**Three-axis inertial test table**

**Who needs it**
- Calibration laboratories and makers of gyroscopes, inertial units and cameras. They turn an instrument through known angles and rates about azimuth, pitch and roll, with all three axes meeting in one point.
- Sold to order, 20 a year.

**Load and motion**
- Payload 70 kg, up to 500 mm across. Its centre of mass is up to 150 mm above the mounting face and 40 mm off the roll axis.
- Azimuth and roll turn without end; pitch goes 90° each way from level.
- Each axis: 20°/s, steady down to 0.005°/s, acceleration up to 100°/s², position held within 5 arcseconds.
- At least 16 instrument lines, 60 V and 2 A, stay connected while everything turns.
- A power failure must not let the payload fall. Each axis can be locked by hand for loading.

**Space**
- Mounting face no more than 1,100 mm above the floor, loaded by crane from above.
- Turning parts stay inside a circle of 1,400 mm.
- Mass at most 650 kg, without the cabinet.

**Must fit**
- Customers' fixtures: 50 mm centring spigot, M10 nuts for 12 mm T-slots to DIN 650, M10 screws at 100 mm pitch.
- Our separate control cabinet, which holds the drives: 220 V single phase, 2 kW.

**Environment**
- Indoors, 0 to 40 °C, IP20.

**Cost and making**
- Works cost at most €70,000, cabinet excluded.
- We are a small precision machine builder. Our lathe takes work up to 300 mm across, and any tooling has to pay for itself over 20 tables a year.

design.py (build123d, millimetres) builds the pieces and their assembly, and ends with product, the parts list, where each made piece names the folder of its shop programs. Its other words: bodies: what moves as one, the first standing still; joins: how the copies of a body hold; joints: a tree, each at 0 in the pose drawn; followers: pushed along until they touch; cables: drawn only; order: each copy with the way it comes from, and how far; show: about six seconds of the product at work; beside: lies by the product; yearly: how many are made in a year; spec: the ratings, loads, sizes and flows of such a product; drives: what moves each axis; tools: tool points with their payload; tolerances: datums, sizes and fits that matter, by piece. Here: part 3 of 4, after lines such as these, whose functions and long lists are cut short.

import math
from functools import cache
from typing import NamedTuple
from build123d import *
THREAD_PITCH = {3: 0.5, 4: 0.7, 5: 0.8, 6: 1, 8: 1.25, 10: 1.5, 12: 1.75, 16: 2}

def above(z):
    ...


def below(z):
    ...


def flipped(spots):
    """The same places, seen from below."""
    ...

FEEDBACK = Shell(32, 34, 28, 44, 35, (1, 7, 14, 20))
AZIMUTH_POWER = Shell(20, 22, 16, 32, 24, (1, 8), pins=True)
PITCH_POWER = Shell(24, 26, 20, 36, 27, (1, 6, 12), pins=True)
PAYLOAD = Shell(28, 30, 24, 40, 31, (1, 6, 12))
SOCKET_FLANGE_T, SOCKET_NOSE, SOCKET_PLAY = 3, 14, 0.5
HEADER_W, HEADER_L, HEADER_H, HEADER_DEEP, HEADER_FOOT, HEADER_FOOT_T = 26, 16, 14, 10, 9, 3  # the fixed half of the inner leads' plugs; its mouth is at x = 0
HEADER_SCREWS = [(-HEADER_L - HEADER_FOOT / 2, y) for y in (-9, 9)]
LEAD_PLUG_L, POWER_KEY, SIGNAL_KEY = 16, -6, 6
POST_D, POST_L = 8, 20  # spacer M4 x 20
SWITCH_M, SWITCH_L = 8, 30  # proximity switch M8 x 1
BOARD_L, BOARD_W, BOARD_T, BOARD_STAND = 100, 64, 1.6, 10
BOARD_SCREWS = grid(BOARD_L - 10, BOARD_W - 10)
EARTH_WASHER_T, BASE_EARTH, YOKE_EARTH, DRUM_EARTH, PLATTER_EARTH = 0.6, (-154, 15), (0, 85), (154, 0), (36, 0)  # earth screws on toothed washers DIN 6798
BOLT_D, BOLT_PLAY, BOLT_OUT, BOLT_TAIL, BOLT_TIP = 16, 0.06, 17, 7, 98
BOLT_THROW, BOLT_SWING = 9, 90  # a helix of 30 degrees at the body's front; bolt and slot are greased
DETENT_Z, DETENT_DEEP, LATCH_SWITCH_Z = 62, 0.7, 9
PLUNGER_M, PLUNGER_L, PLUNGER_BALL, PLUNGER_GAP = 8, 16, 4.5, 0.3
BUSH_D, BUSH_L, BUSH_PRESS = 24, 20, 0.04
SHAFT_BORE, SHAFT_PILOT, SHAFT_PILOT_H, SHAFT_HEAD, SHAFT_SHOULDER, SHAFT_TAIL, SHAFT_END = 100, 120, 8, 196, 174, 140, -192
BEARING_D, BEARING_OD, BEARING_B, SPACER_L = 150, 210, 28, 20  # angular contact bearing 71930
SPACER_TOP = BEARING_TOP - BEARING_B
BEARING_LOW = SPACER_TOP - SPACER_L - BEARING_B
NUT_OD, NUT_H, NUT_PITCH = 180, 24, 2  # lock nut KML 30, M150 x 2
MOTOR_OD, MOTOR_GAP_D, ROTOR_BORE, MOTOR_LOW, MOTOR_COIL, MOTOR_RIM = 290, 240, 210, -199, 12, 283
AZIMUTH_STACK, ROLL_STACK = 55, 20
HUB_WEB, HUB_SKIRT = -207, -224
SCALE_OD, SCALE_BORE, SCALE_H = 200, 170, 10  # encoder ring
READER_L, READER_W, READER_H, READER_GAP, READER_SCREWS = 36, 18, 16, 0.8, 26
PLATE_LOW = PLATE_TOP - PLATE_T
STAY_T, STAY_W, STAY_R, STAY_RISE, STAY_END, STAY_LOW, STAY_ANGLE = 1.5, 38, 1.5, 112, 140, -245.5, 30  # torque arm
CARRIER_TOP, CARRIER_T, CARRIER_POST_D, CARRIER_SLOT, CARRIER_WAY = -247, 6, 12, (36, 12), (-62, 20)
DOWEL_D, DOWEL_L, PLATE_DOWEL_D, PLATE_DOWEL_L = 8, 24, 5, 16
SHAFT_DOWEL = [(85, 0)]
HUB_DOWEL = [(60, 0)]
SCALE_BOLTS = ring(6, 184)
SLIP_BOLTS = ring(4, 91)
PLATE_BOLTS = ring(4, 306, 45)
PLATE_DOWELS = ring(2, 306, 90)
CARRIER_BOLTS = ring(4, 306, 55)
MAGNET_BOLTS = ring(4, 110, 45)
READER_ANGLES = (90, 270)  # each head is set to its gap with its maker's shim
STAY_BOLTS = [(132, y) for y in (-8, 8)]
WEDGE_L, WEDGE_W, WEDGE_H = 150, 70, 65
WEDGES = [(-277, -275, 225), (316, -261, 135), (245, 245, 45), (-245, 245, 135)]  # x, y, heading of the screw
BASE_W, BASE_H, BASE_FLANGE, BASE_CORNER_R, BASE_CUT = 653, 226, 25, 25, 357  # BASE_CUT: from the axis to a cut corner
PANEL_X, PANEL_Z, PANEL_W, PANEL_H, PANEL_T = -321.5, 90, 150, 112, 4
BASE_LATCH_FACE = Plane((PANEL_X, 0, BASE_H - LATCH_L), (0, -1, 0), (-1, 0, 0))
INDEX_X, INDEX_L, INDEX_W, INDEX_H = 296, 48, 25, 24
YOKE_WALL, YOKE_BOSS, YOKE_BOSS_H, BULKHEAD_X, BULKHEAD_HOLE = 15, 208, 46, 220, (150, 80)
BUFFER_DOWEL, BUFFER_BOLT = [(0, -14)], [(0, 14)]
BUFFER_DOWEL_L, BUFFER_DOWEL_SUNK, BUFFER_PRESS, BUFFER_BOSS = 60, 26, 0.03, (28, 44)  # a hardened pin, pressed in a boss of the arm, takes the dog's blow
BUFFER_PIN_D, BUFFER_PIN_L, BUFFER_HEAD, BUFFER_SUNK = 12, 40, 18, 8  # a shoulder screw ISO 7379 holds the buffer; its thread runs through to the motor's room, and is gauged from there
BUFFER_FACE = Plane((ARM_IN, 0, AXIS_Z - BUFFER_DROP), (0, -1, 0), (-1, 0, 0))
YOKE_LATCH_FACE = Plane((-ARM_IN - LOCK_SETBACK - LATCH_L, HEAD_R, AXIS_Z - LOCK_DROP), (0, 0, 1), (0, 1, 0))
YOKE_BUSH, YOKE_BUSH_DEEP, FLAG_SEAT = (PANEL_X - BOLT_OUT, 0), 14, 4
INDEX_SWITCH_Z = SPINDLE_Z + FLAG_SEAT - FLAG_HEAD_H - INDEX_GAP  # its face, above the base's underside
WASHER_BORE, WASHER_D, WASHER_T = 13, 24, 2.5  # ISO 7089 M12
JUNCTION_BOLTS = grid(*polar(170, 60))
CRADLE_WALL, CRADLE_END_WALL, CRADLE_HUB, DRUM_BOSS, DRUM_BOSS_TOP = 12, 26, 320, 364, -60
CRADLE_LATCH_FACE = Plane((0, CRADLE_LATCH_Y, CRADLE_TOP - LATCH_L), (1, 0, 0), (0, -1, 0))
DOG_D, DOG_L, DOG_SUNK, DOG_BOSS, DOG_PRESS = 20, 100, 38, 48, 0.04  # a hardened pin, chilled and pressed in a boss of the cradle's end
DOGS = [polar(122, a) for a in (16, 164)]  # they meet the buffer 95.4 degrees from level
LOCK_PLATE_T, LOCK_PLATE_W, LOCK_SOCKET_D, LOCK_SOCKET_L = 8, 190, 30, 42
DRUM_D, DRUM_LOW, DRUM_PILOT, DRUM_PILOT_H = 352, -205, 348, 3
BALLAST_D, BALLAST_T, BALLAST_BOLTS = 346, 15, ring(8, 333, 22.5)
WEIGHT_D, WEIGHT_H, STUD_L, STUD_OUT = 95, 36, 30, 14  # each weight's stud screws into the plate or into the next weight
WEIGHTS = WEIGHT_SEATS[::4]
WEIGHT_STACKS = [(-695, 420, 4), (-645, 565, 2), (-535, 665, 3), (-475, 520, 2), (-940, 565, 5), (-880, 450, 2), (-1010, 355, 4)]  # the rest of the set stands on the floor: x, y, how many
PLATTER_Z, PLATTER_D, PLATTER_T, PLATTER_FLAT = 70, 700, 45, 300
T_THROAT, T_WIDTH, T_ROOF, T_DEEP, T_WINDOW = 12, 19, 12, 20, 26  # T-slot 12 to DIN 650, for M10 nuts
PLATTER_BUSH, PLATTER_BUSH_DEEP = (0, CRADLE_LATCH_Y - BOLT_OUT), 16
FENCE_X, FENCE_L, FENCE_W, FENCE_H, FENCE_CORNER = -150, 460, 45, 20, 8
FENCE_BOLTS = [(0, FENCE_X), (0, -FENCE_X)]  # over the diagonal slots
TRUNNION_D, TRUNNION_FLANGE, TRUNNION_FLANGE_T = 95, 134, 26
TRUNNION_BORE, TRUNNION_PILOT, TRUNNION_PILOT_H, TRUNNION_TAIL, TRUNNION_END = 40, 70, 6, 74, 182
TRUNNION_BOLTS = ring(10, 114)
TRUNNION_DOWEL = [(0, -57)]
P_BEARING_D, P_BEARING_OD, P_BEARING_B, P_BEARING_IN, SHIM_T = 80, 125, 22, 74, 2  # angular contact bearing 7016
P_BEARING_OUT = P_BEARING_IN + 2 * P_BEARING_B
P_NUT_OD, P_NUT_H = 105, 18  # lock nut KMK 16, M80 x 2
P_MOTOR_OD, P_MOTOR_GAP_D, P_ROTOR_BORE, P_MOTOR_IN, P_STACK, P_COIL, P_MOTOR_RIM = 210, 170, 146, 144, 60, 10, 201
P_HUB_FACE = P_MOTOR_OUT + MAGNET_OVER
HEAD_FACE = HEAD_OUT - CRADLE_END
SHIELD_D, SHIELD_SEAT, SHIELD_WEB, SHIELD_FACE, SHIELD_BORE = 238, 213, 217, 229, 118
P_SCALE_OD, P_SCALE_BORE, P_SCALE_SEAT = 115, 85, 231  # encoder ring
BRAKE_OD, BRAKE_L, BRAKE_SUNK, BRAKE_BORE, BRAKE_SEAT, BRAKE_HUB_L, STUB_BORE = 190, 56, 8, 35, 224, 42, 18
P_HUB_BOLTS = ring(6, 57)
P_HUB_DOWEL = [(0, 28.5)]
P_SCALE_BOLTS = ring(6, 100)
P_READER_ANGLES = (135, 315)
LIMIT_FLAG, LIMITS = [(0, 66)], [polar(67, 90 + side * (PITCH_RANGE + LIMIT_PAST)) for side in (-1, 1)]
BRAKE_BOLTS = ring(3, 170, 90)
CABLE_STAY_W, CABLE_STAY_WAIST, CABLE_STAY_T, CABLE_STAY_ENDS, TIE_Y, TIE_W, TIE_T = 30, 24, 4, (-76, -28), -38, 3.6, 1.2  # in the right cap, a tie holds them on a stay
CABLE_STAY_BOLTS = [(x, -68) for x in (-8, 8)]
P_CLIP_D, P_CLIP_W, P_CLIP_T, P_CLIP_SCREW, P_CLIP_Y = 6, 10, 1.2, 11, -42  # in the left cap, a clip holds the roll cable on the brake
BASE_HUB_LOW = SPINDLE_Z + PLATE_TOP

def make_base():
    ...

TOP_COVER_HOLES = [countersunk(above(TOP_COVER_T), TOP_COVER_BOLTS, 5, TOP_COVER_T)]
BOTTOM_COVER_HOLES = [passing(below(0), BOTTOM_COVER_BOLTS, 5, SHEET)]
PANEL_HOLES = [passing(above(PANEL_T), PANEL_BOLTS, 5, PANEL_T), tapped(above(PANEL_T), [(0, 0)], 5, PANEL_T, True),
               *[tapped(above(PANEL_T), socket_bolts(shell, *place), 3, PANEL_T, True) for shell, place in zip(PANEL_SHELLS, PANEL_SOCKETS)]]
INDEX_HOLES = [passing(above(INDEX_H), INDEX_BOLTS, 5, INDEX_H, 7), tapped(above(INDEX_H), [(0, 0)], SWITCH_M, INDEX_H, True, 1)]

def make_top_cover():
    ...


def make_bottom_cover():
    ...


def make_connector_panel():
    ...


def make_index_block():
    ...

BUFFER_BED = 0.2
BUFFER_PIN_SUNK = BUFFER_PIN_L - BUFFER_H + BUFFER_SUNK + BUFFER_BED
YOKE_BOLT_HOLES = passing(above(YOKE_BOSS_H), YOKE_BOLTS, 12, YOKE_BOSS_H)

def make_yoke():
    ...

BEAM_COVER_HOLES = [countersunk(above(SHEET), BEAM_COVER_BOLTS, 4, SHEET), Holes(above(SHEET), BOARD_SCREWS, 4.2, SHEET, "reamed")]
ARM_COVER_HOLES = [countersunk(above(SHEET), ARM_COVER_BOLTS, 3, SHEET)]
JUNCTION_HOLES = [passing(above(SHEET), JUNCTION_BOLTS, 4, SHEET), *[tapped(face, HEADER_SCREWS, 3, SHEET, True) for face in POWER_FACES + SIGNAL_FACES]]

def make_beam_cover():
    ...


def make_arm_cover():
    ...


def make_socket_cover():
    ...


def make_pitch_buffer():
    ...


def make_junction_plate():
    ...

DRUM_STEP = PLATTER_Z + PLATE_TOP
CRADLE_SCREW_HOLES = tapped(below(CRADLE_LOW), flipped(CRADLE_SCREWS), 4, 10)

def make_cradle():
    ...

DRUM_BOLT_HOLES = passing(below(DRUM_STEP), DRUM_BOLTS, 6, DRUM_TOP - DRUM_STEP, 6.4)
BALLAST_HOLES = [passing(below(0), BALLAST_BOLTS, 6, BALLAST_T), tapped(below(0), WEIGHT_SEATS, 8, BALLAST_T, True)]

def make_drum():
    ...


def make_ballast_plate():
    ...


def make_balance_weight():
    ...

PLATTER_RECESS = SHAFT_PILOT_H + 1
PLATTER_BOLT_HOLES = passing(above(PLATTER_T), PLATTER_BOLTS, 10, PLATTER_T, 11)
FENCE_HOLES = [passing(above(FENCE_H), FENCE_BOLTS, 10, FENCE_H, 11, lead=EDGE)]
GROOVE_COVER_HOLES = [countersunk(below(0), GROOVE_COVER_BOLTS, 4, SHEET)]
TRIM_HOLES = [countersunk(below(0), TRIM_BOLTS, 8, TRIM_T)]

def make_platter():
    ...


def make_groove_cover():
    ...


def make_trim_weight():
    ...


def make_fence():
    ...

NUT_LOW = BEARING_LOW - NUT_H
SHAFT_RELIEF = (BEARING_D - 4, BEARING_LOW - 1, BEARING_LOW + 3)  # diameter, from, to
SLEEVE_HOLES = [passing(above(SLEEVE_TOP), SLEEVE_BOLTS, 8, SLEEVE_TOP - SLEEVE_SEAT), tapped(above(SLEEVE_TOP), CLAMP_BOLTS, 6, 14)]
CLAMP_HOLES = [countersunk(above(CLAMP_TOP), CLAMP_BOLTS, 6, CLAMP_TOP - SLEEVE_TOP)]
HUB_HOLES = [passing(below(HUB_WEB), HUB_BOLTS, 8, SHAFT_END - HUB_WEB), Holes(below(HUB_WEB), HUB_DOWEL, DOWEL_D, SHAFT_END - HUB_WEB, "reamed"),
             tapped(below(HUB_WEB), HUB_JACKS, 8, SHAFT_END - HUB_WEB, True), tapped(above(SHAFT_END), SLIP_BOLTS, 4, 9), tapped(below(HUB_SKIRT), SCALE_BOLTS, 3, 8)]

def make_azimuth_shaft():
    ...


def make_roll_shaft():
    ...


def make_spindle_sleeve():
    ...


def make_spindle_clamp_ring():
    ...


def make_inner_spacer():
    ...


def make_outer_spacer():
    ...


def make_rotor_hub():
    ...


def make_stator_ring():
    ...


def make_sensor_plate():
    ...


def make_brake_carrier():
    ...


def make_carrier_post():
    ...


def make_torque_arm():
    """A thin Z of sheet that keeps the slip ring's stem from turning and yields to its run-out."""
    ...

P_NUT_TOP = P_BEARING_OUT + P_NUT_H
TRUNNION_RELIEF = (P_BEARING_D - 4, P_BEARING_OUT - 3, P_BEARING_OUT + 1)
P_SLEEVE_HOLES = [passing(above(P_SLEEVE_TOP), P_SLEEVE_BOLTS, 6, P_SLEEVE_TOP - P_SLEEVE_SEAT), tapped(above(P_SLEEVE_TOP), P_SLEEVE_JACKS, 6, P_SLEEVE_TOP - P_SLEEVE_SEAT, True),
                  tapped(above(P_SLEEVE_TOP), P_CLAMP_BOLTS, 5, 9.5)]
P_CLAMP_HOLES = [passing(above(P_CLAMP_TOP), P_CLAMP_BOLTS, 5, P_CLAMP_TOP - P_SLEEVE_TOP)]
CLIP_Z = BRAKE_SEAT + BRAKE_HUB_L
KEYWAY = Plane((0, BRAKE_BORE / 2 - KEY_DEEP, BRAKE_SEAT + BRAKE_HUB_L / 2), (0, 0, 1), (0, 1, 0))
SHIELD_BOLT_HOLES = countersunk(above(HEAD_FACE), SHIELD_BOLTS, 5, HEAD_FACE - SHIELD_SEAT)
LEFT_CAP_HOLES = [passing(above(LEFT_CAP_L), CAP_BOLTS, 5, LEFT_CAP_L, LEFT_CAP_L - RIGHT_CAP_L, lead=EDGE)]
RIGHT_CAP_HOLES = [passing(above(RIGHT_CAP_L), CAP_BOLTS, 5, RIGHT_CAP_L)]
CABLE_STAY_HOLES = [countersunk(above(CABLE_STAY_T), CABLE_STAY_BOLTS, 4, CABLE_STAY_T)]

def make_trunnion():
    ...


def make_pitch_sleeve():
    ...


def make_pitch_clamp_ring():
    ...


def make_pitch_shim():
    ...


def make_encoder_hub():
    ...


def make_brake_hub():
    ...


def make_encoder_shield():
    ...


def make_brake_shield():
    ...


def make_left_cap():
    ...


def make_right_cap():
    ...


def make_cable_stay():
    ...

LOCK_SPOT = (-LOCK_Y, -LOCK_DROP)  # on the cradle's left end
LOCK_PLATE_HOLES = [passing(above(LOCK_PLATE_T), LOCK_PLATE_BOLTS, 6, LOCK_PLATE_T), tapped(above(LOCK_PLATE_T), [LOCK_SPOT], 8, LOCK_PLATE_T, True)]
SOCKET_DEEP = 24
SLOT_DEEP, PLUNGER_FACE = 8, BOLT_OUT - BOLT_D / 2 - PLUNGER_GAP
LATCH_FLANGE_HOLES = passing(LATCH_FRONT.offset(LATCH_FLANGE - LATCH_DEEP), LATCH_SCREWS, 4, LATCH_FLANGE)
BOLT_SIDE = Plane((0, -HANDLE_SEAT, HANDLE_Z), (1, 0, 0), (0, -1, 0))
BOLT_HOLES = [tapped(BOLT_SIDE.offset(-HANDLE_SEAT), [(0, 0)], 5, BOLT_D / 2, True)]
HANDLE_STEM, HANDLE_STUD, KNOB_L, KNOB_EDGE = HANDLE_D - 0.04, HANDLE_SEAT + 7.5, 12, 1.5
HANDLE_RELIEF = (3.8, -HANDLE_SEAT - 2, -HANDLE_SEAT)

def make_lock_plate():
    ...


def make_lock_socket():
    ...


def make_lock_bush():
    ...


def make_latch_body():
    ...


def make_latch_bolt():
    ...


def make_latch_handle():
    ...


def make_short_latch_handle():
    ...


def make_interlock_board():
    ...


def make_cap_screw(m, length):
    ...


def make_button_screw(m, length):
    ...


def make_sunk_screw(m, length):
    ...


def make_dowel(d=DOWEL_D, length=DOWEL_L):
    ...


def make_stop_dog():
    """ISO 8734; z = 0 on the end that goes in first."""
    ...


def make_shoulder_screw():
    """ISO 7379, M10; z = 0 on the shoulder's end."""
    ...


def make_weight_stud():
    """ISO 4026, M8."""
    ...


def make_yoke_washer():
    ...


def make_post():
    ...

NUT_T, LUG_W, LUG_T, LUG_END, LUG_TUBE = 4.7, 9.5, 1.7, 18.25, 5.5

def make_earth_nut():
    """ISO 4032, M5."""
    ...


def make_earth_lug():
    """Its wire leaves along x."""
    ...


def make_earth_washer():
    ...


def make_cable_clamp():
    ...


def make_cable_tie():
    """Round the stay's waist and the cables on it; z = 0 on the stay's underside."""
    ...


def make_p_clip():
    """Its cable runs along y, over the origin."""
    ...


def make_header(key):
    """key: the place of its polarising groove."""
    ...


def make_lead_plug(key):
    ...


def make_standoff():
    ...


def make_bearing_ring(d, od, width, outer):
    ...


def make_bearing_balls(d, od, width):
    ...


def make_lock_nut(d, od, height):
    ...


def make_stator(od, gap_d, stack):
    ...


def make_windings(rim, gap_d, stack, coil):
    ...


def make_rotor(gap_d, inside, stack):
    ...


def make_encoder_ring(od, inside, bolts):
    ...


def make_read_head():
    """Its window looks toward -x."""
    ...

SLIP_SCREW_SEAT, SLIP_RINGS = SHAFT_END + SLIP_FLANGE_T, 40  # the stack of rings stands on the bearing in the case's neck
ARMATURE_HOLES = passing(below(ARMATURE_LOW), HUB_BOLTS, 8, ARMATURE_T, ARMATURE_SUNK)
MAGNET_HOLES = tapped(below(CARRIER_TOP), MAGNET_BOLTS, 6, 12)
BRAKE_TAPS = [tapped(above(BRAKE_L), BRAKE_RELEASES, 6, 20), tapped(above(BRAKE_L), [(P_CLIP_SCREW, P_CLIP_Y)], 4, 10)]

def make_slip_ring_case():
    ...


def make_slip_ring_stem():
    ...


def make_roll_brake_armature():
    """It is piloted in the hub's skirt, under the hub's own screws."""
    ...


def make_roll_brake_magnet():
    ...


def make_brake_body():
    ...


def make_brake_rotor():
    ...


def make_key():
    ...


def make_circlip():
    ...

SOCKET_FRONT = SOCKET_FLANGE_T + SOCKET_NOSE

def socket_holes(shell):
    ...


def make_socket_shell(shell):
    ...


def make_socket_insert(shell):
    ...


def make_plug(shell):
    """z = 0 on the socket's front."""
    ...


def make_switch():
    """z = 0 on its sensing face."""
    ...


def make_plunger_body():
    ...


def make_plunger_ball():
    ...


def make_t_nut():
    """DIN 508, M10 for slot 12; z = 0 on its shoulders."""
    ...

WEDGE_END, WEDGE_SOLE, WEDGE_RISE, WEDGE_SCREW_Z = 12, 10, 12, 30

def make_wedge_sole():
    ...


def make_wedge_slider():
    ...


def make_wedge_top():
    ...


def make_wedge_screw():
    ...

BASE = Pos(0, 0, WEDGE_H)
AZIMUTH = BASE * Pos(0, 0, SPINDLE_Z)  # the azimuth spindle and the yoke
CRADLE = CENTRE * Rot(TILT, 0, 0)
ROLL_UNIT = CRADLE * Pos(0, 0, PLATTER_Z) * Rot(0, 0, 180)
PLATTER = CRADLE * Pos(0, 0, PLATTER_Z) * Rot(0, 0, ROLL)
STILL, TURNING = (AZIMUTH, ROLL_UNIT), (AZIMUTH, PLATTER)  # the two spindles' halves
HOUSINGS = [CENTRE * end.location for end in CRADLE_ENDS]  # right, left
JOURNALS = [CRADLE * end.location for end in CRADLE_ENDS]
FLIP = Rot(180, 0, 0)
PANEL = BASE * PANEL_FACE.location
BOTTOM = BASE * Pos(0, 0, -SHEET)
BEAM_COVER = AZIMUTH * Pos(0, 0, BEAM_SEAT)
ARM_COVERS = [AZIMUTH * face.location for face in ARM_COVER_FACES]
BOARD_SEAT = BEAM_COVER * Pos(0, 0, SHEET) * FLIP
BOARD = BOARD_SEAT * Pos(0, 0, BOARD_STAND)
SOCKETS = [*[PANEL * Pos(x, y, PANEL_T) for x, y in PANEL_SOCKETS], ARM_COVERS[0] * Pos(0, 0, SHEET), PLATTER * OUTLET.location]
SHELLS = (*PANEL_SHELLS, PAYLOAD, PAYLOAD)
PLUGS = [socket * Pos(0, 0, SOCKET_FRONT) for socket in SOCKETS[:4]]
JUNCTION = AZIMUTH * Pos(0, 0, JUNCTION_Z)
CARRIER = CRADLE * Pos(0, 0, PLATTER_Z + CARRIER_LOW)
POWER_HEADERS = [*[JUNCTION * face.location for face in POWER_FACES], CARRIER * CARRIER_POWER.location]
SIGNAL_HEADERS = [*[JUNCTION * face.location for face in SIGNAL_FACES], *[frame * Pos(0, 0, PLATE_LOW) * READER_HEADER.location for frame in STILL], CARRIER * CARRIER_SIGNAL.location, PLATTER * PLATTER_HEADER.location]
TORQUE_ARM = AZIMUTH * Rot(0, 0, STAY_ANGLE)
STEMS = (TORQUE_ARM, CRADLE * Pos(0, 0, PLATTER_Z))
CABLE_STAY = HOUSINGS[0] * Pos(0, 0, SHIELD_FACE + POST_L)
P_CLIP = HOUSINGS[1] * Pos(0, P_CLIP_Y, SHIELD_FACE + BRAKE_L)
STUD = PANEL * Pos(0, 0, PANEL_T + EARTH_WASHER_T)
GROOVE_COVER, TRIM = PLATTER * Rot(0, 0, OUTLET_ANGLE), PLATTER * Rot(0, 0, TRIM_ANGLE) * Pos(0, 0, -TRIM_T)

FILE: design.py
LATCHES = [frame * face.location * Rot(-90, 0, 0) for frame, face in ((BASE, BASE_LATCH_FACE), (AZIMUTH, YOKE_LATCH_FACE), (CRADLE, CRADLE_LATCH_FACE))]
BOLTS = [latch * Pos(0, -BOLT_OUT) * Rot(0, 0, -BOLT_SWING / 2) for latch in LATCHES]
PLUNGERS = [latch * Pos(0, -PLUNGER_FACE, DETENT_Z) * Rot(90, 0, 0) for latch in LATCHES]
INDEX = BASE * Pos(INDEX_X, 0, BASE_H)
LOCK_SWITCHES = [latch * Pos(0, BOLT_D / 2 + 1 - BOLT_OUT, LATCH_SWITCH_Z) * Rot(90, 0, 0) for latch in LATCHES]
INDEX_SWITCH = BASE * Pos(INDEX_X, 0, INDEX_SWITCH_Z)
LIMIT_SWITCHES = [HOUSINGS[0] * Pos(x, y, P_HUB_FACE + 7) * FLIP for x, y in LIMITS]
READERS = [*[frame * Rot(0, 0, a) * Pos(SCALE_OD / 2 + READER_GAP + READER_W / 2, 0, PLATE_LOW) * FLIP for frame in STILL for a in READER_ANGLES],
           *[HOUSINGS[0] * Rot(0, 0, a) * Pos(P_SCALE_OD / 2 + READER_GAP + READER_W / 2, 0, SHIELD_FACE) for a in P_READER_ANGLES]]
BEARINGS = (BEARING_LOW, SPACER_TOP)
P_BEARINGS = (P_BEARING_IN, P_BEARING_IN + P_BEARING_B)
BIG, SMALL = (BEARING_D, BEARING_OD, BEARING_B), (P_BEARING_D, P_BEARING_OD, P_BEARING_B)
BUFFER = AZIMUTH * BUFFER_FACE.offset(-BUFFER_BED).location
EARTHS = [BASE * Pos(*BASE_EARTH, BASE_HUB_LOW) * FLIP, AZIMUTH * Pos(*YOKE_EARTH, YOKE_BOSS_H), CRADLE * Pos(*DRUM_EARTH, DRUM_STEP) * FLIP, PLATTER * Pos(*PLATTER_EARTH, PLATTER_RECESS) * FLIP]
BALLAST = CRADLE * Pos(0, 0, DRUM_LOW - BALLAST_T)
WEIGHT_PLACES = [*[BALLAST * Pos(x, y, -WEIGHT_H) for x, y in WEIGHTS], *[Pos(x, y, k * WEIGHT_H) for x, y, count in WEIGHT_STACKS for k in range(count)]]
FENCE = PLATTER * Pos(FENCE_X, 0, PLATTER_T)
WEDGE_PLACES = [Pos(x, y) * Rot(0, 0, heading) for x, y, heading in WEDGES]


def on(frame, face, spots):
    """A place for each spot of a face."""
    return [frame * face.location * Pos(x, y) for x, y in spots]


def heads(frame, holes):
    """A place for the screw in each of these holes."""
    return on(frame, holes.face.offset(-holes.sunk), holes.spots)


if __name__ == "__main__":
    wedge = make_wedge_sole(), make_wedge_slider(), make_wedge_top(), make_wedge_screw()
    spindle_sleeve, clamp_ring, inner_spacer, outer_spacer = make_spindle_sleeve(), make_spindle_clamp_ring(), make_inner_spacer(), make_outer_spacer()
    rotor_hub, stator_ring, sensor_plate, carrier_post = make_rotor_hub(), make_stator_ring(), make_sensor_plate(), make_carrier_post()
    encoder_ring, read_head, slip_case, slip_stem = make_encoder_ring(SCALE_OD, SCALE_BORE, SCALE_BOLTS), make_read_head(), make_slip_ring_case(), make_slip_ring_stem()
    trunnion, pitch_sleeve, pitch_clamp_ring, shim = make_trunnion(), make_pitch_sleeve(), make_pitch_clamp_ring(), make_pitch_shim()
    latch_body, latch_bolt, latch_handle, lock_bush = make_latch_body(), make_latch_bolt(), make_latch_handle(), make_lock_bush()
    plunger, plunger_ball, post, standoff = make_plunger_body(), make_plunger_ball(), make_post(), make_standoff()
    shoulder_screw, dog, weight, weight_stud, t_nut = make_shoulder_screw(), make_stop_dog(), make_balance_weight(), make_weight_stud(), make_t_nut()
    earth_washer, earth_nut, yoke_washer, cable_clamp = make_earth_washer(), make_earth_nut(), make_yoke_washer(), make_cable_clamp()
    power_header, power_plug, signal_header, signal_plug = make_header(POWER_KEY), make_lead_plug(POWER_KEY), make_header(SIGNAL_KEY), make_lead_plug(SIGNAL_KEY)

    assembly = Compound(children=[
        # base
        BASE * make_base(),  # Base-1
        *[place * wedge[0] for place in WEDGE_PLACES],  # Wedge sole
        *[place * wedge[1] for place in WEDGE_PLACES],  # Wedge slider
        *[place * wedge[2] for place in WEDGE_PLACES],  # Wedge top
        *[place * Pos(WEDGE_L / 2, 0, WEDGE_SCREW_Z) * Rot(0, 90, 0) * wedge[3] for place in WEDGE_PLACES],  # Wedge screw
        BASE * Pos(0, 0, BASE_H) * make_top_cover(),  # Top cover-1
        *[place * make_sunk_screw(5, 16) for place in heads(BASE * Pos(0, 0, BASE_H), TOP_COVER_HOLES[0])],  # Top cover screw
        BOTTOM * make_bottom_cover(),  # Bottom cover-1
        *[place * make_cap_screw(5, 12) for place in heads(BOTTOM, BOTTOM_COVER_HOLES[0])],  # Bottom cover screw
        PANEL * make_connector_panel(),  # Connector panel-1
        *[place * make_cap_screw(5, 12) for place in heads(PANEL, PANEL_HOLES[0])],  # Panel screw
        INDEX * make_index_block(),  # Index block-1
        *[place * make_cap_screw(5, 25) for place in heads(INDEX, INDEX_HOLES[0])],  # Index block screw
        INDEX_SWITCH * make_switch(),  # Index switch-1

        # the spindles of azimuth and roll
        AZIMUTH * make_azimuth_shaft(),  # Azimuth shaft-1
        PLATTER * make_roll_shaft(),  # Roll shaft-1
        *[frame * spindle_sleeve for frame in STILL],  # Spindle sleeve

        *[place * make_cap_screw(8, 30) for frame in STILL for place in heads(frame, SLEEVE_HOLES[0])],  # Spindle sleeve screw
        *[frame * Pos(0, 0, z) * make_bearing_ring(*BIG, True) for frame in STILL for z in BEARINGS],  # Spindle bearing outer ring
        *[frame * Pos(0, 0, z) * make_bearing_balls(*BIG) for frame in STILL for z in BEARINGS],  # Spindle bearing balls
        *[frame * Pos(0, 0, z) * make_bearing_ring(*BIG, False) for frame in TURNING for z in BEARINGS],  # Spindle bearing inner ring
        *[frame * Pos(0, 0, SPACER_TOP - SPACER_L) * outer_spacer for frame in STILL],  # Outer spacer
        *[frame * Pos(0, 0, SPACER_TOP - SPACER_L) * inner_spacer for frame in TURNING],  # Inner spacer
        *[frame * clamp_ring for frame in STILL],  # Spindle clamp ring
        *[place * make_sunk_screw(6, 20) for frame in STILL for place in heads(frame, CLAMP_HOLES[0])],  # Spindle clamp screw
        *[frame * Pos(0, 0, BEARING_LOW) * FLIP * make_lock_nut(BEARING_D, NUT_OD, NUT_H) for frame in TURNING],  # Spindle lock nut
        AZIMUTH * Pos(0, 0, MOTOR_LOW) * make_stator(MOTOR_OD, MOTOR_GAP_D, AZIMUTH_STACK),  # Azimuth stator-1
        AZIMUTH * Pos(0, 0, MOTOR_LOW) * make_windings(MOTOR_RIM, MOTOR_GAP_D, AZIMUTH_STACK, MOTOR_COIL),  # Azimuth windings-1
        AZIMUTH * Pos(0, 0, MOTOR_LOW) * make_rotor(MOTOR_GAP_D, ROTOR_BORE, AZIMUTH_STACK),  # Azimuth rotor-1
        ROLL_UNIT * Pos(0, 0, MOTOR_LOW) * make_stator(MOTOR_OD, MOTOR_GAP_D, ROLL_STACK),  # Roll stator-1
        ROLL_UNIT * Pos(0, 0, MOTOR_LOW) * make_windings(MOTOR_RIM, MOTOR_GAP_D, ROLL_STACK, MOTOR_COIL),  # Roll windings-1
        PLATTER * Pos(0, 0, MOTOR_LOW) * make_rotor(MOTOR_GAP_D, ROTOR_BORE, ROLL_STACK),  # Roll rotor-1
        *[frame * stator_ring for frame in STILL],  # Stator ring
        *[frame * rotor_hub for frame in TURNING],  # Rotor hub
        *[place * make_cap_screw(8, 30) for place in heads(AZIMUTH, HUB_HOLES[0])],  # Azimuth hub screw
        *[place * make_cap_screw(8, 35) for place in heads(PLATTER, ARMATURE_HOLES)],  # Roll hub screw
        *[place * make_dowel() for frame in TURNING for place in on(frame, above(SHAFT_END - DOWEL_L / 2), HUB_DOWEL)],  # Rotor hub dowel
        *[place * make_dowel() for frame in TURNING for place in on(frame, above(-DOWEL_L / 2), SHAFT_DOWEL)],  # Shaft dowel
        *[frame * below(HUB_SKIRT).location * encoder_ring for frame in TURNING],  # Spindle encoder ring
        *[place * make_cap_screw(3, 16) for frame in TURNING for place in on(frame, below(HUB_SKIRT - SCALE_H), SCALE_BOLTS)],  # Spindle encoder screw
        *[frame * Pos(0, 0, PLATE_LOW) * sensor_plate for frame in STILL],  # Sensor plate
        *[place * make_cap_screw(6, 16) for frame in STILL for place in on(frame, below(PLATE_LOW), PLATE_BOLTS)],  # Sensor plate screw
        *[place * make_dowel(PLATE_DOWEL_D, PLATE_DOWEL_L) for frame in STILL for place in on(frame, above(PLATE_LOW), PLATE_DOWELS)],  # Sensor plate dowel
        *[place * read_head for place in READERS],  # Encoder read head
        *[place * Pos(1, side * READER_SCREWS / 2, READER_H) * make_cap_screw(3, 22) for place in READERS for side in (-1, 1)],  # Read head screw
        *[frame * slip_case for frame in TURNING],  # Slip ring case
        *[frame * slip_stem for frame in STEMS],  # Slip ring stem
        *[place * make_cap_screw(4, 12) for frame in TURNING for place in on(frame, above(SLIP_SCREW_SEAT), SLIP_BOLTS)],  # Slip ring screw
        TORQUE_ARM * Pos(0, 0, STAY_LOW) * make_torque_arm(),  # Torque arm-1
        *[place * make_button_screw(4, 8) for place in on(TORQUE_ARM, below(PLATE_LOW - STAY_T), STAY_BOLTS)],  # Torque arm screw with thread lock
        PLATTER * make_roll_brake_armature(),  # Roll brake armature-1
        STEMS[1] * make_roll_brake_magnet(),  # Roll brake magnet-1
        CARRIER * make_brake_carrier(),  # Brake carrier-1
        *[place * make_cap_screw(6, 16) for place in on(CARRIER, below(0), MAGNET_BOLTS)],  # Roll brake screw
        *[place * carrier_post for place in on(CARRIER, above(CARRIER_T), CARRIER_BOLTS)],  # Carrier post
        *[place * make_cap_screw(6, 50) for place in on(CARRIER, below(0), flipped(CARRIER_BOLTS))],  # Carrier screw

        # yoke
        AZIMUTH * make_yoke(),  # Yoke-1
        *[place * yoke_washer for place in heads(AZIMUTH, YOKE_BOLT_HOLES)],  # Yoke washer
        *[place * Pos(0, 0, WASHER_T) * make_cap_screw(12, 70) for place in heads(AZIMUTH, YOKE_BOLT_HOLES)],  # Yoke screw
        JUNCTION * make_junction_plate(),  # Junction plate-1
        *[place * post for place in on(JUNCTION, above(-POST_L), JUNCTION_BOLTS)],  # Junction spacer
        *[place * make_cap_screw(4, 30) for place in heads(JUNCTION, JUNCTION_HOLES[0])],  # Junction screw
        AZIMUTH * Pos(INDEX_X, 0, FLAG_SEAT) * FLIP * make_cap_screw(6, 8),  # Index flag screw-1
        BEAM_COVER * make_beam_cover(),  # Beam cover-1
        *[place * make_sunk_screw(4, 12) for place in heads(BEAM_COVER, BEAM_COVER_HOLES[0])],  # Beam cover screw
        ARM_COVERS[0] * make_socket_cover(),  # Socket cover-1
        ARM_COVERS[1] * make_arm_cover(),  # Arm cover-1
        *[place * make_sunk_screw(3, 8) for cover in ARM_COVERS for place in heads(cover, ARM_COVER_HOLES[0])],  # Arm cover screw
        BUFFER * make_pitch_buffer(),  # Pitch buffer-1
        *[place * make_dowel(BUFFER_PIN_D, BUFFER_DOWEL_L) for place in on(AZIMUTH, BUFFER_FACE.offset(-BUFFER_DOWEL_SUNK), BUFFER_DOWEL)],  # Buffer dowel
        *[place * shoulder_screw for place in on(AZIMUTH, BUFFER_FACE.offset(-BUFFER_PIN_SUNK), BUFFER_BOLT)],  # Buffer screw

        # the pitch units, right and left
        *[frame * trunnion for frame in JOURNALS],  # Trunnion
        *[place * make_cap_screw(8, 40) for frame in JOURNALS for place in on(frame, above(TRUNNION_FLANGE_T), TRUNNION_BOLTS)],  # Trunnion screw
        *[place * make_dowel() for frame in JOURNALS for place in on(frame, above(-DOWEL_L / 2), TRUNNION_DOWEL)],  # Trunnion dowel
        *[frame * pitch_sleeve for frame in HOUSINGS],  # Pitch sleeve
        *[place * make_cap_screw(6, 30) for frame in HOUSINGS for place in heads(frame, P_SLEEVE_HOLES[0])],  # Pitch sleeve screw
        *[HOUSINGS[0] * Pos(0, 0, z) * shim for z in (P_BEARING_IN - SHIM_T, P_BEARING_OUT)],  # Pitch shim
        *[frame * Pos(0, 0, z) * make_bearing_ring(*SMALL, True) for frame in HOUSINGS for z in P_BEARINGS],  # Pitch bearing outer ring
        *[frame * Pos(0, 0, z) * make_bearing_balls(*SMALL) for frame in JOURNALS for z in P_BEARINGS],  # Pitch bearing balls
        *[frame * Pos(0, 0, z) * make_bearing_ring(*SMALL, False) for frame in JOURNALS for z in P_BEARINGS],  # Pitch bearing inner ring
        *[frame * pitch_clamp_ring for frame in HOUSINGS],  # Pitch clamp ring
        *[place * make_cap_screw(5, 16) for frame in HOUSINGS for place in heads(frame, P_CLAMP_HOLES[0])],  # Pitch clamp screw
        *[frame * Pos(0, 0, P_BEARING_OUT) * make_lock_nut(P_BEARING_D, P_NUT_OD, P_NUT_H) for frame in JOURNALS],  # Pitch lock nut
        *[frame * Pos(0, 0, P_MOTOR_IN) * make_stator(P_MOTOR_OD, P_MOTOR_GAP_D, P_STACK) for frame in HOUSINGS],  # Pitch stator
        *[frame * Pos(0, 0, P_MOTOR_IN) * make_windings(P_MOTOR_RIM, P_MOTOR_GAP_D, P_STACK, P_COIL) for frame in HOUSINGS],  # Pitch windings
        *[frame * Pos(0, 0, P_MOTOR_IN) * make_rotor(P_MOTOR_GAP_D, P_ROTOR_BORE, P_STACK) for frame in JOURNALS],  # Pitch rotor
        JOURNALS[0] * make_encoder_hub(),  # Encoder hub-1
        JOURNALS[1] * make_brake_hub(),  # Brake hub-1
        *[place * make_cap_screw(8, 40) for frame in JOURNALS for place in on(frame, above(P_HUB_FACE), P_HUB_BOLTS)],  # Pitch hub screw
        *[place * make_dowel() for frame in JOURNALS for place in on(frame, above(TRUNNION_END - DOWEL_L / 2), P_HUB_DOWEL)],  # Pitch hub dowel
        HOUSINGS[0] * make_encoder_shield(),  # Encoder shield-1
        HOUSINGS[1] * make_brake_shield(),  # Brake shield-1
        *[place * make_sunk_screw(5, 20) for frame in HOUSINGS for place in heads(frame, SHIELD_BOLT_HOLES)],  # Shield screw
        JOURNALS[0] * Pos(0, 0, P_SCALE_SEAT) * make_encoder_ring(P_SCALE_OD, P_SCALE_BORE, P_SCALE_BOLTS),  # Pitch encoder ring-1
        *[place * make_cap_screw(3, 16) for place in on(JOURNALS[0], above(P_SCALE_SEAT + SCALE_H), P_SCALE_BOLTS)],  # Pitch encoder screw
        *[place * make_cap_screw(6, 8) for place in on(JOURNALS[0], above(P_HUB_FACE), LIMIT_FLAG)],  # Limit flag screw
        *[place * make_switch() for place in LIMIT_SWITCHES],  # Limit switch
        CABLE_STAY * make_cable_stay(),  # Cable stay-1
        *[place * post for place in on(CABLE_STAY, above(-POST_L), CABLE_STAY_BOLTS)],  # Stay spacer
        *[place * make_sunk_screw(4, 35) for place in heads(CABLE_STAY, CABLE_STAY_HOLES[0])],  # Stay screw
        CABLE_STAY * Pos(0, TIE_Y) * make_cable_tie(),  # Cable tie-1
        HOUSINGS[1] * Pos(0, 0, SHIELD_FACE) * make_brake_body(),  # Brake body-1
        JOURNALS[1] * Pos(0, 0, SHIELD_FACE) * make_brake_rotor(),  # Brake rotor-1
        *[place * make_cap_screw(8, 60) for place in on(HOUSINGS[1], above(SHIELD_FACE + BRAKE_L - BRAKE_SUNK), BRAKE_BOLTS)],  # Brake screw
        JOURNALS[1] * KEYWAY.location * make_key(),  # Brake key-1
        JOURNALS[1] * Pos(0, 0, CLIP_Z) * make_circlip(),  # Brake circlip-1
        P_CLIP * make_p_clip(),  # Cable clip-1
        P_CLIP * Pos(P_CLIP_SCREW, 0, 2 * P_CLIP_T) * make_cap_screw(4, 10),  # Cable clip screw-1
        HOUSINGS[0] * Pos(0, 0, HEAD_FACE) * make_right_cap(),  # Right cap-1
        *[place * make_cap_screw(5, 50) for place in heads(HOUSINGS[0] * Pos(0, 0, HEAD_FACE), RIGHT_CAP_HOLES[0])],  # Right cap screw
        HOUSINGS[1] * Pos(0, 0, HEAD_FACE) * make_left_cap(),  # Left cap-1
        *[place * make_cap_screw(5, 50) for place in heads(HOUSINGS[1] * Pos(0, 0, HEAD_FACE), LEFT_CAP_HOLES[0])],  # Left cap screw

        # cradle
        CRADLE * make_cradle(),  # Cradle-1
        *[place * make_cap_screw(4, 8) for place in heads(CRADLE, CRADLE_SCREW_HOLES)],  # Cradle screw
        *[frame * Pos(0, 0, 2 - CRADLE_END_WALL) * cable_clamp for frame in JOURNALS],  # Cable clamp
        CRADLE * make_drum(),  # Drum-1
        *[place * make_cap_screw(6, 70) for place in heads(CRADLE, DRUM_BOLT_HOLES)],  # Drum screw
        BALLAST * make_ballast_plate(),  # Ballast plate-1
        *[place * make_button_screw(6, 25) for place in heads(BALLAST, BALLAST_HOLES[0])],  # Ballast plate screw
        *[place * weight for place in WEIGHT_PLACES],  # Balance weight
        *[place * Pos(0, 0, WEIGHT_H + STUD_OUT) * weight_stud for place in WEIGHT_PLACES],  # Weight stud
        *[place * dog for place in on(JOURNALS[0], above(-DOG_SUNK), DOGS)],  # Stop dog
        JOURNALS[1] * make_lock_plate(),  # Lock plate-1
        *[place * make_cap_screw(6, 20) for place in heads(JOURNALS[1], LOCK_PLATE_HOLES[0])],  # Lock plate screw
        JOURNALS[1] * Pos(*LOCK_SPOT, LOCK_PLATE_T) * make_lock_socket(),  # Lock socket-1
        JOURNALS[1] * Pos(*LOCK_SPOT, LOCK_PLATE_T + LOCK_SOCKET_L - SOCKET_DEEP) * make_cap_screw(8, 25),  # Lock socket screw-1

        # platter
        PLATTER * make_platter(),  # Platter-1
        *[place * make_cap_screw(10, 50) for place in heads(PLATTER, PLATTER_BOLT_HOLES)],  # Platter screw
        GROOVE_COVER * make_groove_cover(),  # Groove cover-1
        *[place * make_sunk_screw(4, 10) for place in heads(GROOVE_COVER, GROOVE_COVER_HOLES[0])],  # Groove cover screw
        TRIM * make_trim_weight(),  # Trim weight-1
        *[place * make_sunk_screw(8, 25) for place in heads(TRIM, TRIM_HOLES[0])],  # Trim weight screw
        FENCE * make_fence(),  # Fence-1
        *[place * make_cap_screw(10, 25) for place in heads(FENCE, FENCE_HOLES[0])],  # Fence screw
        *[FENCE * Pos(x, y, -T_ROOF) * Rot(0, 0, math.degrees(math.atan2(y, FENCE_X))) * t_nut for x, y in FENCE_BOLTS],  # T-nut

        # latches of azimuth, pitch and roll
        *[place * latch_body for place in LATCHES],  # Latch body
        *[place * make_cap_screw(4, 12) for latch in LATCHES for place in heads(latch, LATCH_FLANGE_HOLES)],  # Latch screw
        *[place * latch_bolt for place in BOLTS],  # Latch bolt
        BOLTS[0] * BOLT_SIDE.location * make_short_latch_handle(),  # Short latch handle-1
        *[place * BOLT_SIDE.location * latch_handle for place in BOLTS[1:]],  # Latch handle
        *[place * plunger for place in PLUNGERS],  # Plunger body
        *[place * Pos(0, 0, PLUNGER_GAP + DETENT_DEEP - PLUNGER_BALL / 2) * plunger_ball for place in PLUNGERS],  # Plunger ball
        *[place * make_switch() for place in LOCK_SWITCHES],  # Lock switch
        AZIMUTH * Pos(*YOKE_BUSH, YOKE_BUSH_DEEP - BUSH_L) * lock_bush,  # Lock bush-1
        PLATTER * Pos(*PLATTER_BUSH, PLATTER_BUSH_DEEP - BUSH_L) * lock_bush,  # Lock bush-2

        # earth of base, yoke, cradle and platter, and the panel's stud
        *[place * earth_washer for place in (*EARTHS, PANEL * Pos(0, 0, PANEL_T))],  # Toothed washer
        *[place * Pos(0, 0, EARTH_WASHER_T) * make_cap_screw(5, 12) for place in EARTHS],  # Earth screw
        PANEL * FLIP * make_cap_screw(5, 20),  # Earth stud-1
        *[STUD * Pos(0, 0, z) * earth_nut for z in (0, NUT_T + LUG_T)],  # Earth nut
        STUD * Pos(0, 0, NUT_T) * Rot(0, 0, -90) * make_earth_lug(),  # Earth lug-1

        # sockets and board
        SOCKETS[0] * make_socket_shell(FEEDBACK),  # Feedback socket shell-1
        SOCKETS[0] * make_socket_insert(FEEDBACK),  # Feedback socket insert-1
        SOCKETS[1] * make_socket_shell(AZIMUTH_POWER),  # Azimuth power socket shell-1
        SOCKETS[1] * make_socket_insert(AZIMUTH_POWER),  # Azimuth power socket insert-1
        SOCKETS[2] * make_socket_shell(PITCH_POWER),  # Pitch power socket shell-1
        SOCKETS[2] * make_socket_insert(PITCH_POWER),  # Pitch power socket insert-1
        SOCKETS[3] * make_socket_shell(PAYLOAD),  # Payload feed socket shell-1
        SOCKETS[3] * make_socket_insert(PAYLOAD),  # Payload feed socket insert-1
        *[place * make_socket_shell(PAYLOAD) for place in SOCKETS[4:]],  # Payload socket shell
        *[place * make_socket_insert(PAYLOAD) for place in SOCKETS[4:]],  # Payload socket insert
        *[place * make_cap_screw(3, 8) for socket, shell in zip(SOCKETS, SHELLS) for place in heads(socket, socket_holes(shell))],  # Socket screw
        PLUGS[0] * make_plug(FEEDBACK),  # Feedback plug-1
        PLUGS[1] * make_plug(AZIMUTH_POWER),  # Azimuth power plug-1
        PLUGS[2] * make_plug(PITCH_POWER),  # Pitch power plug-1
        PLUGS[3] * make_plug(PAYLOAD),  # Payload feed plug-1
        *[place * power_header for place in POWER_HEADERS],  # Power header
        *[place * power_plug for place in POWER_HEADERS],  # Power plug
        *[place * signal_header for place in SIGNAL_HEADERS],  # Signal header
        *[place * signal_plug for place in SIGNAL_HEADERS],  # Signal plug
        *[place * make_cap_screw(3, 8) for header in POWER_HEADERS + SIGNAL_HEADERS for place in on(header, above(HEADER_FOOT_T), HEADER_SCREWS)],  # Header screw
        BOARD * make_interlock_board(),  # Interlock board-1
        *[place * standoff for place in on(BOARD_SEAT, Plane.XY, BOARD_SCREWS)],  # Board standoff
        *[place * make_cap_screw(3, 8) for place in on(BOARD, above(BOARD_T), BOARD_SCREWS)],  # Board screw
    ])


# ================================================================ the product
def each(name, count, group=0):
    """The names of one group of copies."""
    return [f"{name}-{group * count + k + 1}" for k in range(count)]


def one(name, group=0):
    return f"{name}-{group + 1}"


def point(frame, *xyz):
    return [round(v, 3) for v in (frame * Pos(*xyz)).position]


def way(frame, *xyz):
    return [round(v, 6) for v in (frame * Pos(*xyz)).position - frame.position]


def put(names, heading, travel):
    return {"put": [names] if isinstance(names, str) else names, "from": heading, "travel": travel}


def first(name):
    return {"put": [name]}


def thread(male, d, pitch, start, end):
    return {"male": male, "d": d, "pitch": pitch, "from": list(start), "to": list(end)}


def threads(*patterns):
    return [thread(False, holes.d, holes.pitch, point(place, 0, 0, 0), point(place, 0, 0, -holes.depth))
            for holes in patterns if holes.kind == "tapped" for place in on(Location(), holes.face, holes.spots)]


def made(folder, material, finish, *screwed):
    return {"folder": folder, "material": material, "finish": finish, **({"threads": list(screwed)} if screwed else {})}


def bought(name, material, finish, grams, *screwed):
    return {"bought": name, "material": material, "finish": finish, "grams": grams, **({"threads": list(screwed)} if screwed else {})}


PAINT = "#d3d8c8 paint"
SHAFT_THREAD = thread(True, BEARING_D, NUT_PITCH, (0, 0, NUT_LOW - 2), (0, 0, SHAFT_RELIEF[1]))
TRUNNION_THREAD = thread(True, P_BEARING_D, NUT_PITCH, (0, 0, P_NUT_TOP + 2), (0, 0, TRUNNION_RELIEF[2]))
HANDLE_THREAD = thread(True, 5, THREAD_PITCH[5], (0, 0, -HANDLE_STUD), (0, 0, HANDLE_RELIEF[1]))
MADE = {
    "Base": made("base", "cast iron", PAINT),
    "Top cover": made("top_cover", "aluminium 5052-H32", PAINT),
    "Bottom cover": made("bottom_cover", "aluminium 5052-H32", "aluminium"),
    "Connector panel": made("connector_panel", "aluminium 5052-H32", "black anodised aluminium"),
    "Index block": made("index_block", "brass C360", "brass"),
    "Azimuth shaft": made("azimuth_shaft", "alloy steel 42CrMo4", "ground steel", SHAFT_THREAD),
    "Roll shaft": made("roll_shaft", "alloy steel 42CrMo4", "ground steel", SHAFT_THREAD),
    "Spindle sleeve": made("spindle_sleeve", "steel C45", "blackened steel"),
    "Spindle clamp ring": made("spindle_clamp_ring", "steel C45", "blackened steel"),
    "Outer spacer": made("outer_spacer", "steel C45", "ground steel"),
    "Inner spacer": made("inner_spacer", "steel C45", "ground steel"),
    "Stator ring": made("stator_ring", "aluminium 6061-T6", "aluminium"),
    "Rotor hub": made("rotor_hub", "steel C45", "blackened steel"),
    "Sensor plate": made("sensor_plate", "aluminium 5052-H32", "aluminium"),
    "Torque arm": made("torque_arm", "stainless steel 304", "stainless steel"),
    "Brake carrier": made("brake_carrier", "aluminium 5052-H32", "aluminium"),
    "Carrier post": made("carrier_post", "stainless steel 303", "stainless steel"),
    "Yoke": made("yoke", "aluminium A356", PAINT),
    "Beam cover": made("beam_cover", "aluminium 5052-H32", PAINT),
    "Socket cover": made("socket_cover", "aluminium 5052-H32", PAINT),
    "Arm cover": made("arm_cover", "aluminium 5052-H32", PAINT),
    "Pitch buffer": made("pitch_buffer", "TPU", "#8c7058 plastic"),
    "Junction plate": made("junction_plate", "aluminium 5052-H32", "aluminium"),
    "Trunnion": made("trunnion", "alloy steel 42CrMo4", "blackened steel", TRUNNION_THREAD),
    "Pitch sleeve": made("pitch_sleeve", "steel C45", PAINT),
    "Pitch shim": made("pitch_shim", "steel C45", "ground steel"),
    "Pitch clamp ring": made("pitch_clamp_ring", "steel C45", "blackened steel"),
    "Encoder hub": made("encoder_hub", "steel C45", "blackened steel"),
    "Brake hub": made("brake_hub", "steel C45", "blackened steel"),
    "Encoder shield": made("encoder_shield", "aluminium 6061-T6", PAINT),
    "Brake shield": made("brake_shield", "aluminium 6061-T6", PAINT),
    "Cable stay": made("cable_stay", "aluminium 5052-H32", "aluminium"),
    "Right cap": made("right_cap", "aluminium 6061-T6", PAINT),
    "Left cap": made("left_cap", "aluminium 6061-T6", PAINT),
    "Cradle": made("cradle", "aluminium A356", PAINT),
    "Drum": made("drum", "aluminium A356", PAINT),
    "Ballast plate": made("ballast_plate", "mild steel S235", "blackened steel"),
    "Balance weight": made("balance_weight", "stainless steel 303", "stainless steel"),
    "Lock plate": made("lock_plate", "mild steel S235", "blackened steel"),
    "Lock socket": made("lock_socket", "steel C45", "blackened steel"),
    "Platter": made("platter", "aluminium 7075-T6", "aluminium"),
    "Groove cover": made("groove_cover", "aluminium 5052-H32", "aluminium"),
    "Trim weight": made("trim_weight", "mild steel S235", "blackened steel"),
    "Fence": made("fence", "aluminium 6061-T6", "aluminium"),
    "Latch body": made("latch_body", "stainless steel 303", "stainless steel"),
    "Latch bolt": made("latch_bolt", "steel C45", "blackened steel", *threads(*BOLT_HOLES)),
    "Latch handle": made("latch_handle", "alloy steel 42CrMo4", "nickel", HANDLE_THREAD),
    "Short latch handle": made("short_latch_handle", "alloy steel 42CrMo4", "nickel", HANDLE_THREAD),
    "Lock bush": made("lock_bush", "steel C45", "blackened steel"),
    "Interlock board": made("interlock_board", "FR4", "green"),
}

WEDGE = "machine levelling wedge 150 x 70 x 65, 20 kN, self-locking screw M16"
# A nut and a clamp ring hold both rings of a pair hard, so its preload is the one that is ground into the matched faces
BIG_BEARING = "angular contact ball bearing 71930 AC P4, 25 degrees, matched back to back with medium preload, sealed both sides, greased for life, 150 x 210 x 28, static 112 kN"
SMALL_BEARING = "angular contact ball bearing 7016 AC P4, 25 degrees, matched back to back with light preload, sealed both sides, greased for life, 80 x 125 x 22, static 50 kN"
AZIMUTH_MOTOR = "frameless torque motor 290 x 55, bore 210, 105 N m, peak 300 N m, 310 V 3 A, peak 9 A, with thermistor"
PITCH_MOTOR = "frameless torque motor 210 x 60, bore 146, 58 N m, peak 170 N m, 310 V 2 A, peak 6 A, with thermistor"
ROLL_MOTOR = "frameless torque motor 290 x 20, bore 210, 35 N m, peak 100 N m, 310 V 1.5 A, peak 4.5 A, with thermistor"
SLIP_RING = "capsule slip ring 80 x 142, 66 gold circuits: 12 of 10 A 400 V, 54 of 2 A"
BRAKE = "spring-applied two-disc holding brake 220 N m with friction flange and release screws, 24 V 40 W with varistor, bore 35, 190 x 56, 3 x M8 on 170"
ROLL_BRAKE = "permanent-magnet holding brake 60 N m, closed without power, 24 V 26 W with varistor, 150 x 40, bore 62, flange armature"
POWER_PAIR = "latching connector, header and cable plug, keyed and coded, 8 ways, 400 V 10 A"
SIGNAL_PAIR = "latching connector, header and cable plug, keyed and coded, 20 ways and a leading earth, 60 V 2 A"
PAYLOAD_SOCKET = "square-flange circular connector, panel socket, shell 28, keyed, 19 sleeves, 60 V 2 A"
PLUNGER = "ball plunger M8 x 16, slot, steel, stroke 1.5, 15 to 30 N, thread lock"


def connector(name, shell, rating):
    """The socket's two parts, and the cable plug that fits it."""
    ways, size = sum(shell.contacts), shell.size
    fixed, loose = ("pins", "sleeves")[::1 if shell.pins else -1]
    socket = f"square-flange circular connector, panel socket, shell {size}, keyed, {ways} {fixed}, {rating}"
    return {f"{name} socket shell": bought(socket, "aluminium", "#1f2a26 paint", round(0.8 * size), thread(True, shell.thread, 1, (0, 0, SOCKET_FRONT), (0, 0, SOCKET_FLANGE_T + 3))),
            f"{name} socket insert": bought(socket, "PBT with gold contacts", "#2f5fc0 plastic", round(0.04 * shell.insert ** 2)),
            f"{name} plug": bought(f"circular cable plug, shell {size}, keyed, {ways} {loose}, {rating}", "aluminium", "#1f2a26 paint", round(3.2 * size), thread(False, shell.thread, 1, (0, 0, -9), (0, 0, 0)))}

SWITCH_NO, SWITCH_NC = (bought(f"inductive proximity switch M8 x 1 x 30, flush, range 2 mm, PNP {contact}, 24 V, thread lock", "brass", "nickel", 12, thread(True, SWITCH_M, 1, (0, 0, 0), (0, 0, -SWITCH_L)))
                        for contact in ("NO", "NC"))
BOUGHT = {
    "Wedge sole": bought(WEDGE, "cast iron", "#737a88 paint", 1050),
    "Wedge slider": bought(WEDGE, "cast iron", "#737a88 paint", 2250),
    "Wedge top": bought(WEDGE, "cast iron", "#737a88 paint", 950),
    "Wedge screw": bought(WEDGE, "steel", "zinc steel", 320),
    "Spindle bearing outer ring": bought(BIG_BEARING, "bearing steel", "ground steel", 1100),
    "Spindle bearing balls": bought(BIG_BEARING, "steel balls in a brass cage", "brass", 550),
    "Spindle bearing inner ring": bought(BIG_BEARING, "bearing steel", "ground steel", 850),
    "Pitch bearing outer ring": bought(SMALL_BEARING, "bearing steel", "ground steel", 390),
    "Pitch bearing balls": bought(SMALL_BEARING, "steel balls in a brass cage", "brass", 180),
    "Pitch bearing inner ring": bought(SMALL_BEARING, "bearing steel", "ground steel", 280),
    "Spindle lock nut": bought("lock nut KML 30, M150 x 2, 180 x 24, thread lock", "steel", "blackened steel", 1250, thread(False, BEARING_D, NUT_PITCH, (0, 0, 0), (0, 0, NUT_H))),
    "Pitch lock nut": bought("lock nut KMK 16, M80 x 2, 105 x 18, self-locking", "steel", "blackened steel", 450, thread(False, P_BEARING_D, NUT_PITCH, (0, 0, 0), (0, 0, P_NUT_H))),
    "Azimuth stator": bought(AZIMUTH_MOTOR, "laminated silicon steel", "steel", 7500),
    "Azimuth windings": bought(AZIMUTH_MOTOR, "copper, potted", "copper", 3200),
    "Azimuth rotor": bought(AZIMUTH_MOTOR, "steel ring with neodymium magnets", "nickel", 4400),
    "Pitch stator": bought(PITCH_MOTOR, "laminated silicon steel", "steel", 4700),
    "Pitch windings": bought(PITCH_MOTOR, "copper, potted", "copper", 1400),
    "Pitch rotor": bought(PITCH_MOTOR, "steel ring with neodymium magnets", "nickel", 2600),
    "Roll stator": bought(ROLL_MOTOR, "laminated silicon steel", "steel", 2700),
    "Roll windings": bought(ROLL_MOTOR, "copper, potted", "copper", 2400),
    "Roll rotor": bought(ROLL_MOTOR, "steel ring with neodymium magnets", "nickel", 1800),
    "Spindle encoder ring": bought("absolute optical encoder ring 200 x 170 x 10, 26 bit", "stainless steel", "stainless steel", 660),
    "Pitch encoder ring": bought("absolute optical encoder ring 115 x 85 x 10, 26 bit", "stainless steel", "stainless steel", 350),
    "Encoder read head": bought("absolute optical encoder read head 36 x 18 x 16, BiSS-C, 5 V", "aluminium", "dark grey paint", 20),
    "Slip ring case": bought(SLIP_RING, "aluminium", "black anodised aluminium", 800),
    "Slip ring stem": bought(SLIP_RING, "stainless steel", "stainless steel", 450),
    "Roll brake armature": bought(ROLL_BRAKE, "mild steel S235", "zinc steel", 1300),
    "Roll brake magnet": bought(ROLL_BRAKE, "steel with a potted coil", "zinc steel", 2600, *threads(MAGNET_HOLES)),
    "Brake body": bought(BRAKE, "mild steel S235", "zinc steel", 8300, *threads(*BRAKE_TAPS)),
    "Brake rotor": bought(BRAKE, "steel hub, aluminium discs with linings", "black linings", 1000),
    "Brake key": bought("parallel key DIN6885 A 10 x 8 x 40, steel C45", "steel C45", "bright steel", 24),
    "Brake circlip": {**bought("shaft circlip DIN 471 35 x 1.5, groove 33 x 1.6", "spring steel", "blackened steel", 4), "flexible": True},
    "Index switch": SWITCH_NO,
    "Limit switch": SWITCH_NC,  # its flag, or a broken wire, bars the way that it watches
    "Lock switch": SWITCH_NO,  # closed by the tail of the drawn bolt
    "Plunger body": bought(PLUNGER, "mild steel", "blackened steel", 4.8, thread(True, PLUNGER_M, THREAD_PITCH[PLUNGER_M], (0, 0, -PLUNGER_L), (0, 0, 0))),
    "Plunger ball": bought(PLUNGER, "hardened steel", "hardened steel", 0.37),
    **connector("Feedback", FEEDBACK, "60 V 2 A"),
    **connector("Azimuth power", AZIMUTH_POWER, "400 V 10 A"),
    **connector("Pitch power", PITCH_POWER, "400 V 10 A"),
    **connector("Payload feed", PAYLOAD, "60 V 2 A"),
    "Payload socket shell": bought(PAYLOAD_SOCKET, "aluminium", "#1f2a26 paint", 22),
    "Payload socket insert": bought(PAYLOAD_SOCKET, "PBT with gold contacts", "#2f5fc0 plastic", 23),
    "Power header": bought(POWER_PAIR, "PBT with gold contacts", "orange plastic", 7),
    "Power plug": bought(POWER_PAIR, "PBT with gold contacts", "orange plastic", 9),
    "Signal header": bought(SIGNAL_PAIR, "PBT with gold contacts", "grey plastic", 7),
    "Signal plug": bought(SIGNAL_PAIR, "PBT with gold contacts", "grey plastic", 9),
    "Stop dog": bought("hardened dowel pin 20 m6 x 100, steel, ISO 8734", "hardened steel", "ground steel", 245),
    "Buffer dowel": bought("hardened dowel pin 12 m6 x 60, steel, ISO 8734", "hardened steel", "ground steel", 53),
    "Buffer screw": bought("shoulder screw 12 x 40, M10, ISO 7379, 12.9", "alloy steel 12.9", "blackened steel", 58, thread(True, 10, THREAD_PITCH[10], (0, 0, -3), (0, 0, -16))),
    "Weight stud": {"bought": "ISO4026 M8x30"},
    "Yoke washer": {"bought": "ISO7089 M12"},
    **{name: bought("aluminium round spacer M4 x 20, plain, outside 8", "aluminium", "aluminium", 1.9) for name in ("Junction spacer", "Stay spacer")},
    "Cable tie": {**bought("cable tie 3.6 x 140, nylon, 180 N", "PA66", "black plastic", 0.7), "flexible": True},
    "Cable clip": {**bought("nylon P-clip 6 mm, 10 wide, M4, black", "PA6", "black plastic", 0.65), "flexible": True},
    "Earth lug": bought("bare ring terminal 6 mm2, M5", "copper", "tinned copper", 2.2),
    "T-nut": bought("T-slot nut DIN 508 M10 x 12", "steel", "blackened steel", 20, thread(False, 10, THREAD_PITCH[10], (0, 0, 7), (0, 0, -7))),
    "Board standoff": {"bought": "STANDOFF M3x10"},
    "Earth nut": {"bought": "ISO4032 M5"},
    "Toothed washer": bought("toothed lock washer DIN 6798 A 5.3, 10 x 0.6", "spring steel", "zinc steel", 0.2),
    "Cable clamp": bought("slit multi-hole cable clamping grommet 40 x 14, for cables of 2.5, 3, 4 and 6", "rubber EPDM", "black rubber", 20),
    **{name: {"bought": "ISO2338 8x24"} for name in ("Rotor hub dowel", "Shaft dowel", "Trunnion dowel", "Pitch hub dowel")},
    "Sensor plate dowel": {"bought": "ISO2338 5x16"},
}
SCREWS = {
    "ISO4762 M3x8": ["Socket screw", "Board screw", "Header screw"],
    "ISO4762 M3x16": ["Spindle encoder screw", "Pitch encoder screw"],
    "ISO4762 M3x22": ["Read head screw"],
    "ISO4762 M4x8": ["Cradle screw"],
    "ISO4762 M4x10": ["Cable clip screw"],
    "ISO4762 M4x12": ["Slip ring screw", "Latch screw"],
    "ISO4762 M4x30": ["Junction screw"],
    "ISO4762 M5x12": ["Bottom cover screw", "Panel screw", "Earth screw"],
    "ISO4762 M5x16": ["Pitch clamp screw"],
    "ISO4762 M5x20": ["Earth stud"],
    "ISO4762 M5x25": ["Index block screw"],
    "ISO4762 M5x50": ["Right cap screw", "Left cap screw"],
    "ISO4762 M6x8": ["Index flag screw", "Limit flag screw"],
    "ISO4762 M6x16": ["Sensor plate screw", "Roll brake screw"],
    "ISO4762 M6x20": ["Lock plate screw"],
    "ISO4762 M6x30": ["Pitch sleeve screw"],
    "ISO4762 M6x50": ["Carrier screw"],
    "ISO4762 M6x70": ["Drum screw"],
    "ISO4762 M8x25": ["Lock socket screw"],
    "ISO4762 M8x30": ["Spindle sleeve screw", "Azimuth hub screw"],
    "ISO4762 M8x35": ["Roll hub screw"],
    "ISO4762 M8x40": ["Trunnion screw", "Pitch hub screw"],
    "ISO4762 M8x60": ["Brake screw"],
    "ISO4762 M10x25": ["Fence screw"],
    "ISO4762 M10x50": ["Platter screw"],
    "ISO4762 M12x70": ["Yoke screw"],
    "ISO7380 M4x8": ["Torque arm screw with thread lock"],
    "ISO7380 M6x25": ["Ballast plate screw"],
    "ISO10642 M3x8": ["Arm cover screw"],
    "ISO10642 M4x10": ["Groove cover screw"],
    "ISO10642 M4x12": ["Beam cover screw"],
    "ISO10642 M4x35": ["Stay screw"],
    "ISO10642 M5x16": ["Top cover screw"],
    "ISO10642 M5x20": ["Shield screw"],
    "ISO10642 M6x20": ["Spindle clamp screw"],
    "ISO10642 M8x25": ["Trim weight screw"],
}


# ---------------------------------------------------------------- order of assembly; k: 0 azimuth or right, 1 roll or left
HANDLES = ["Short latch handle-1", *each("Latch handle", 2)]
SOCKET_KINDS = [("Feedback", 0), ("Azimuth power", 0), ("Pitch power", 0), ("Payload feed", 0), ("Payload", 0), ("Payload", 1)]
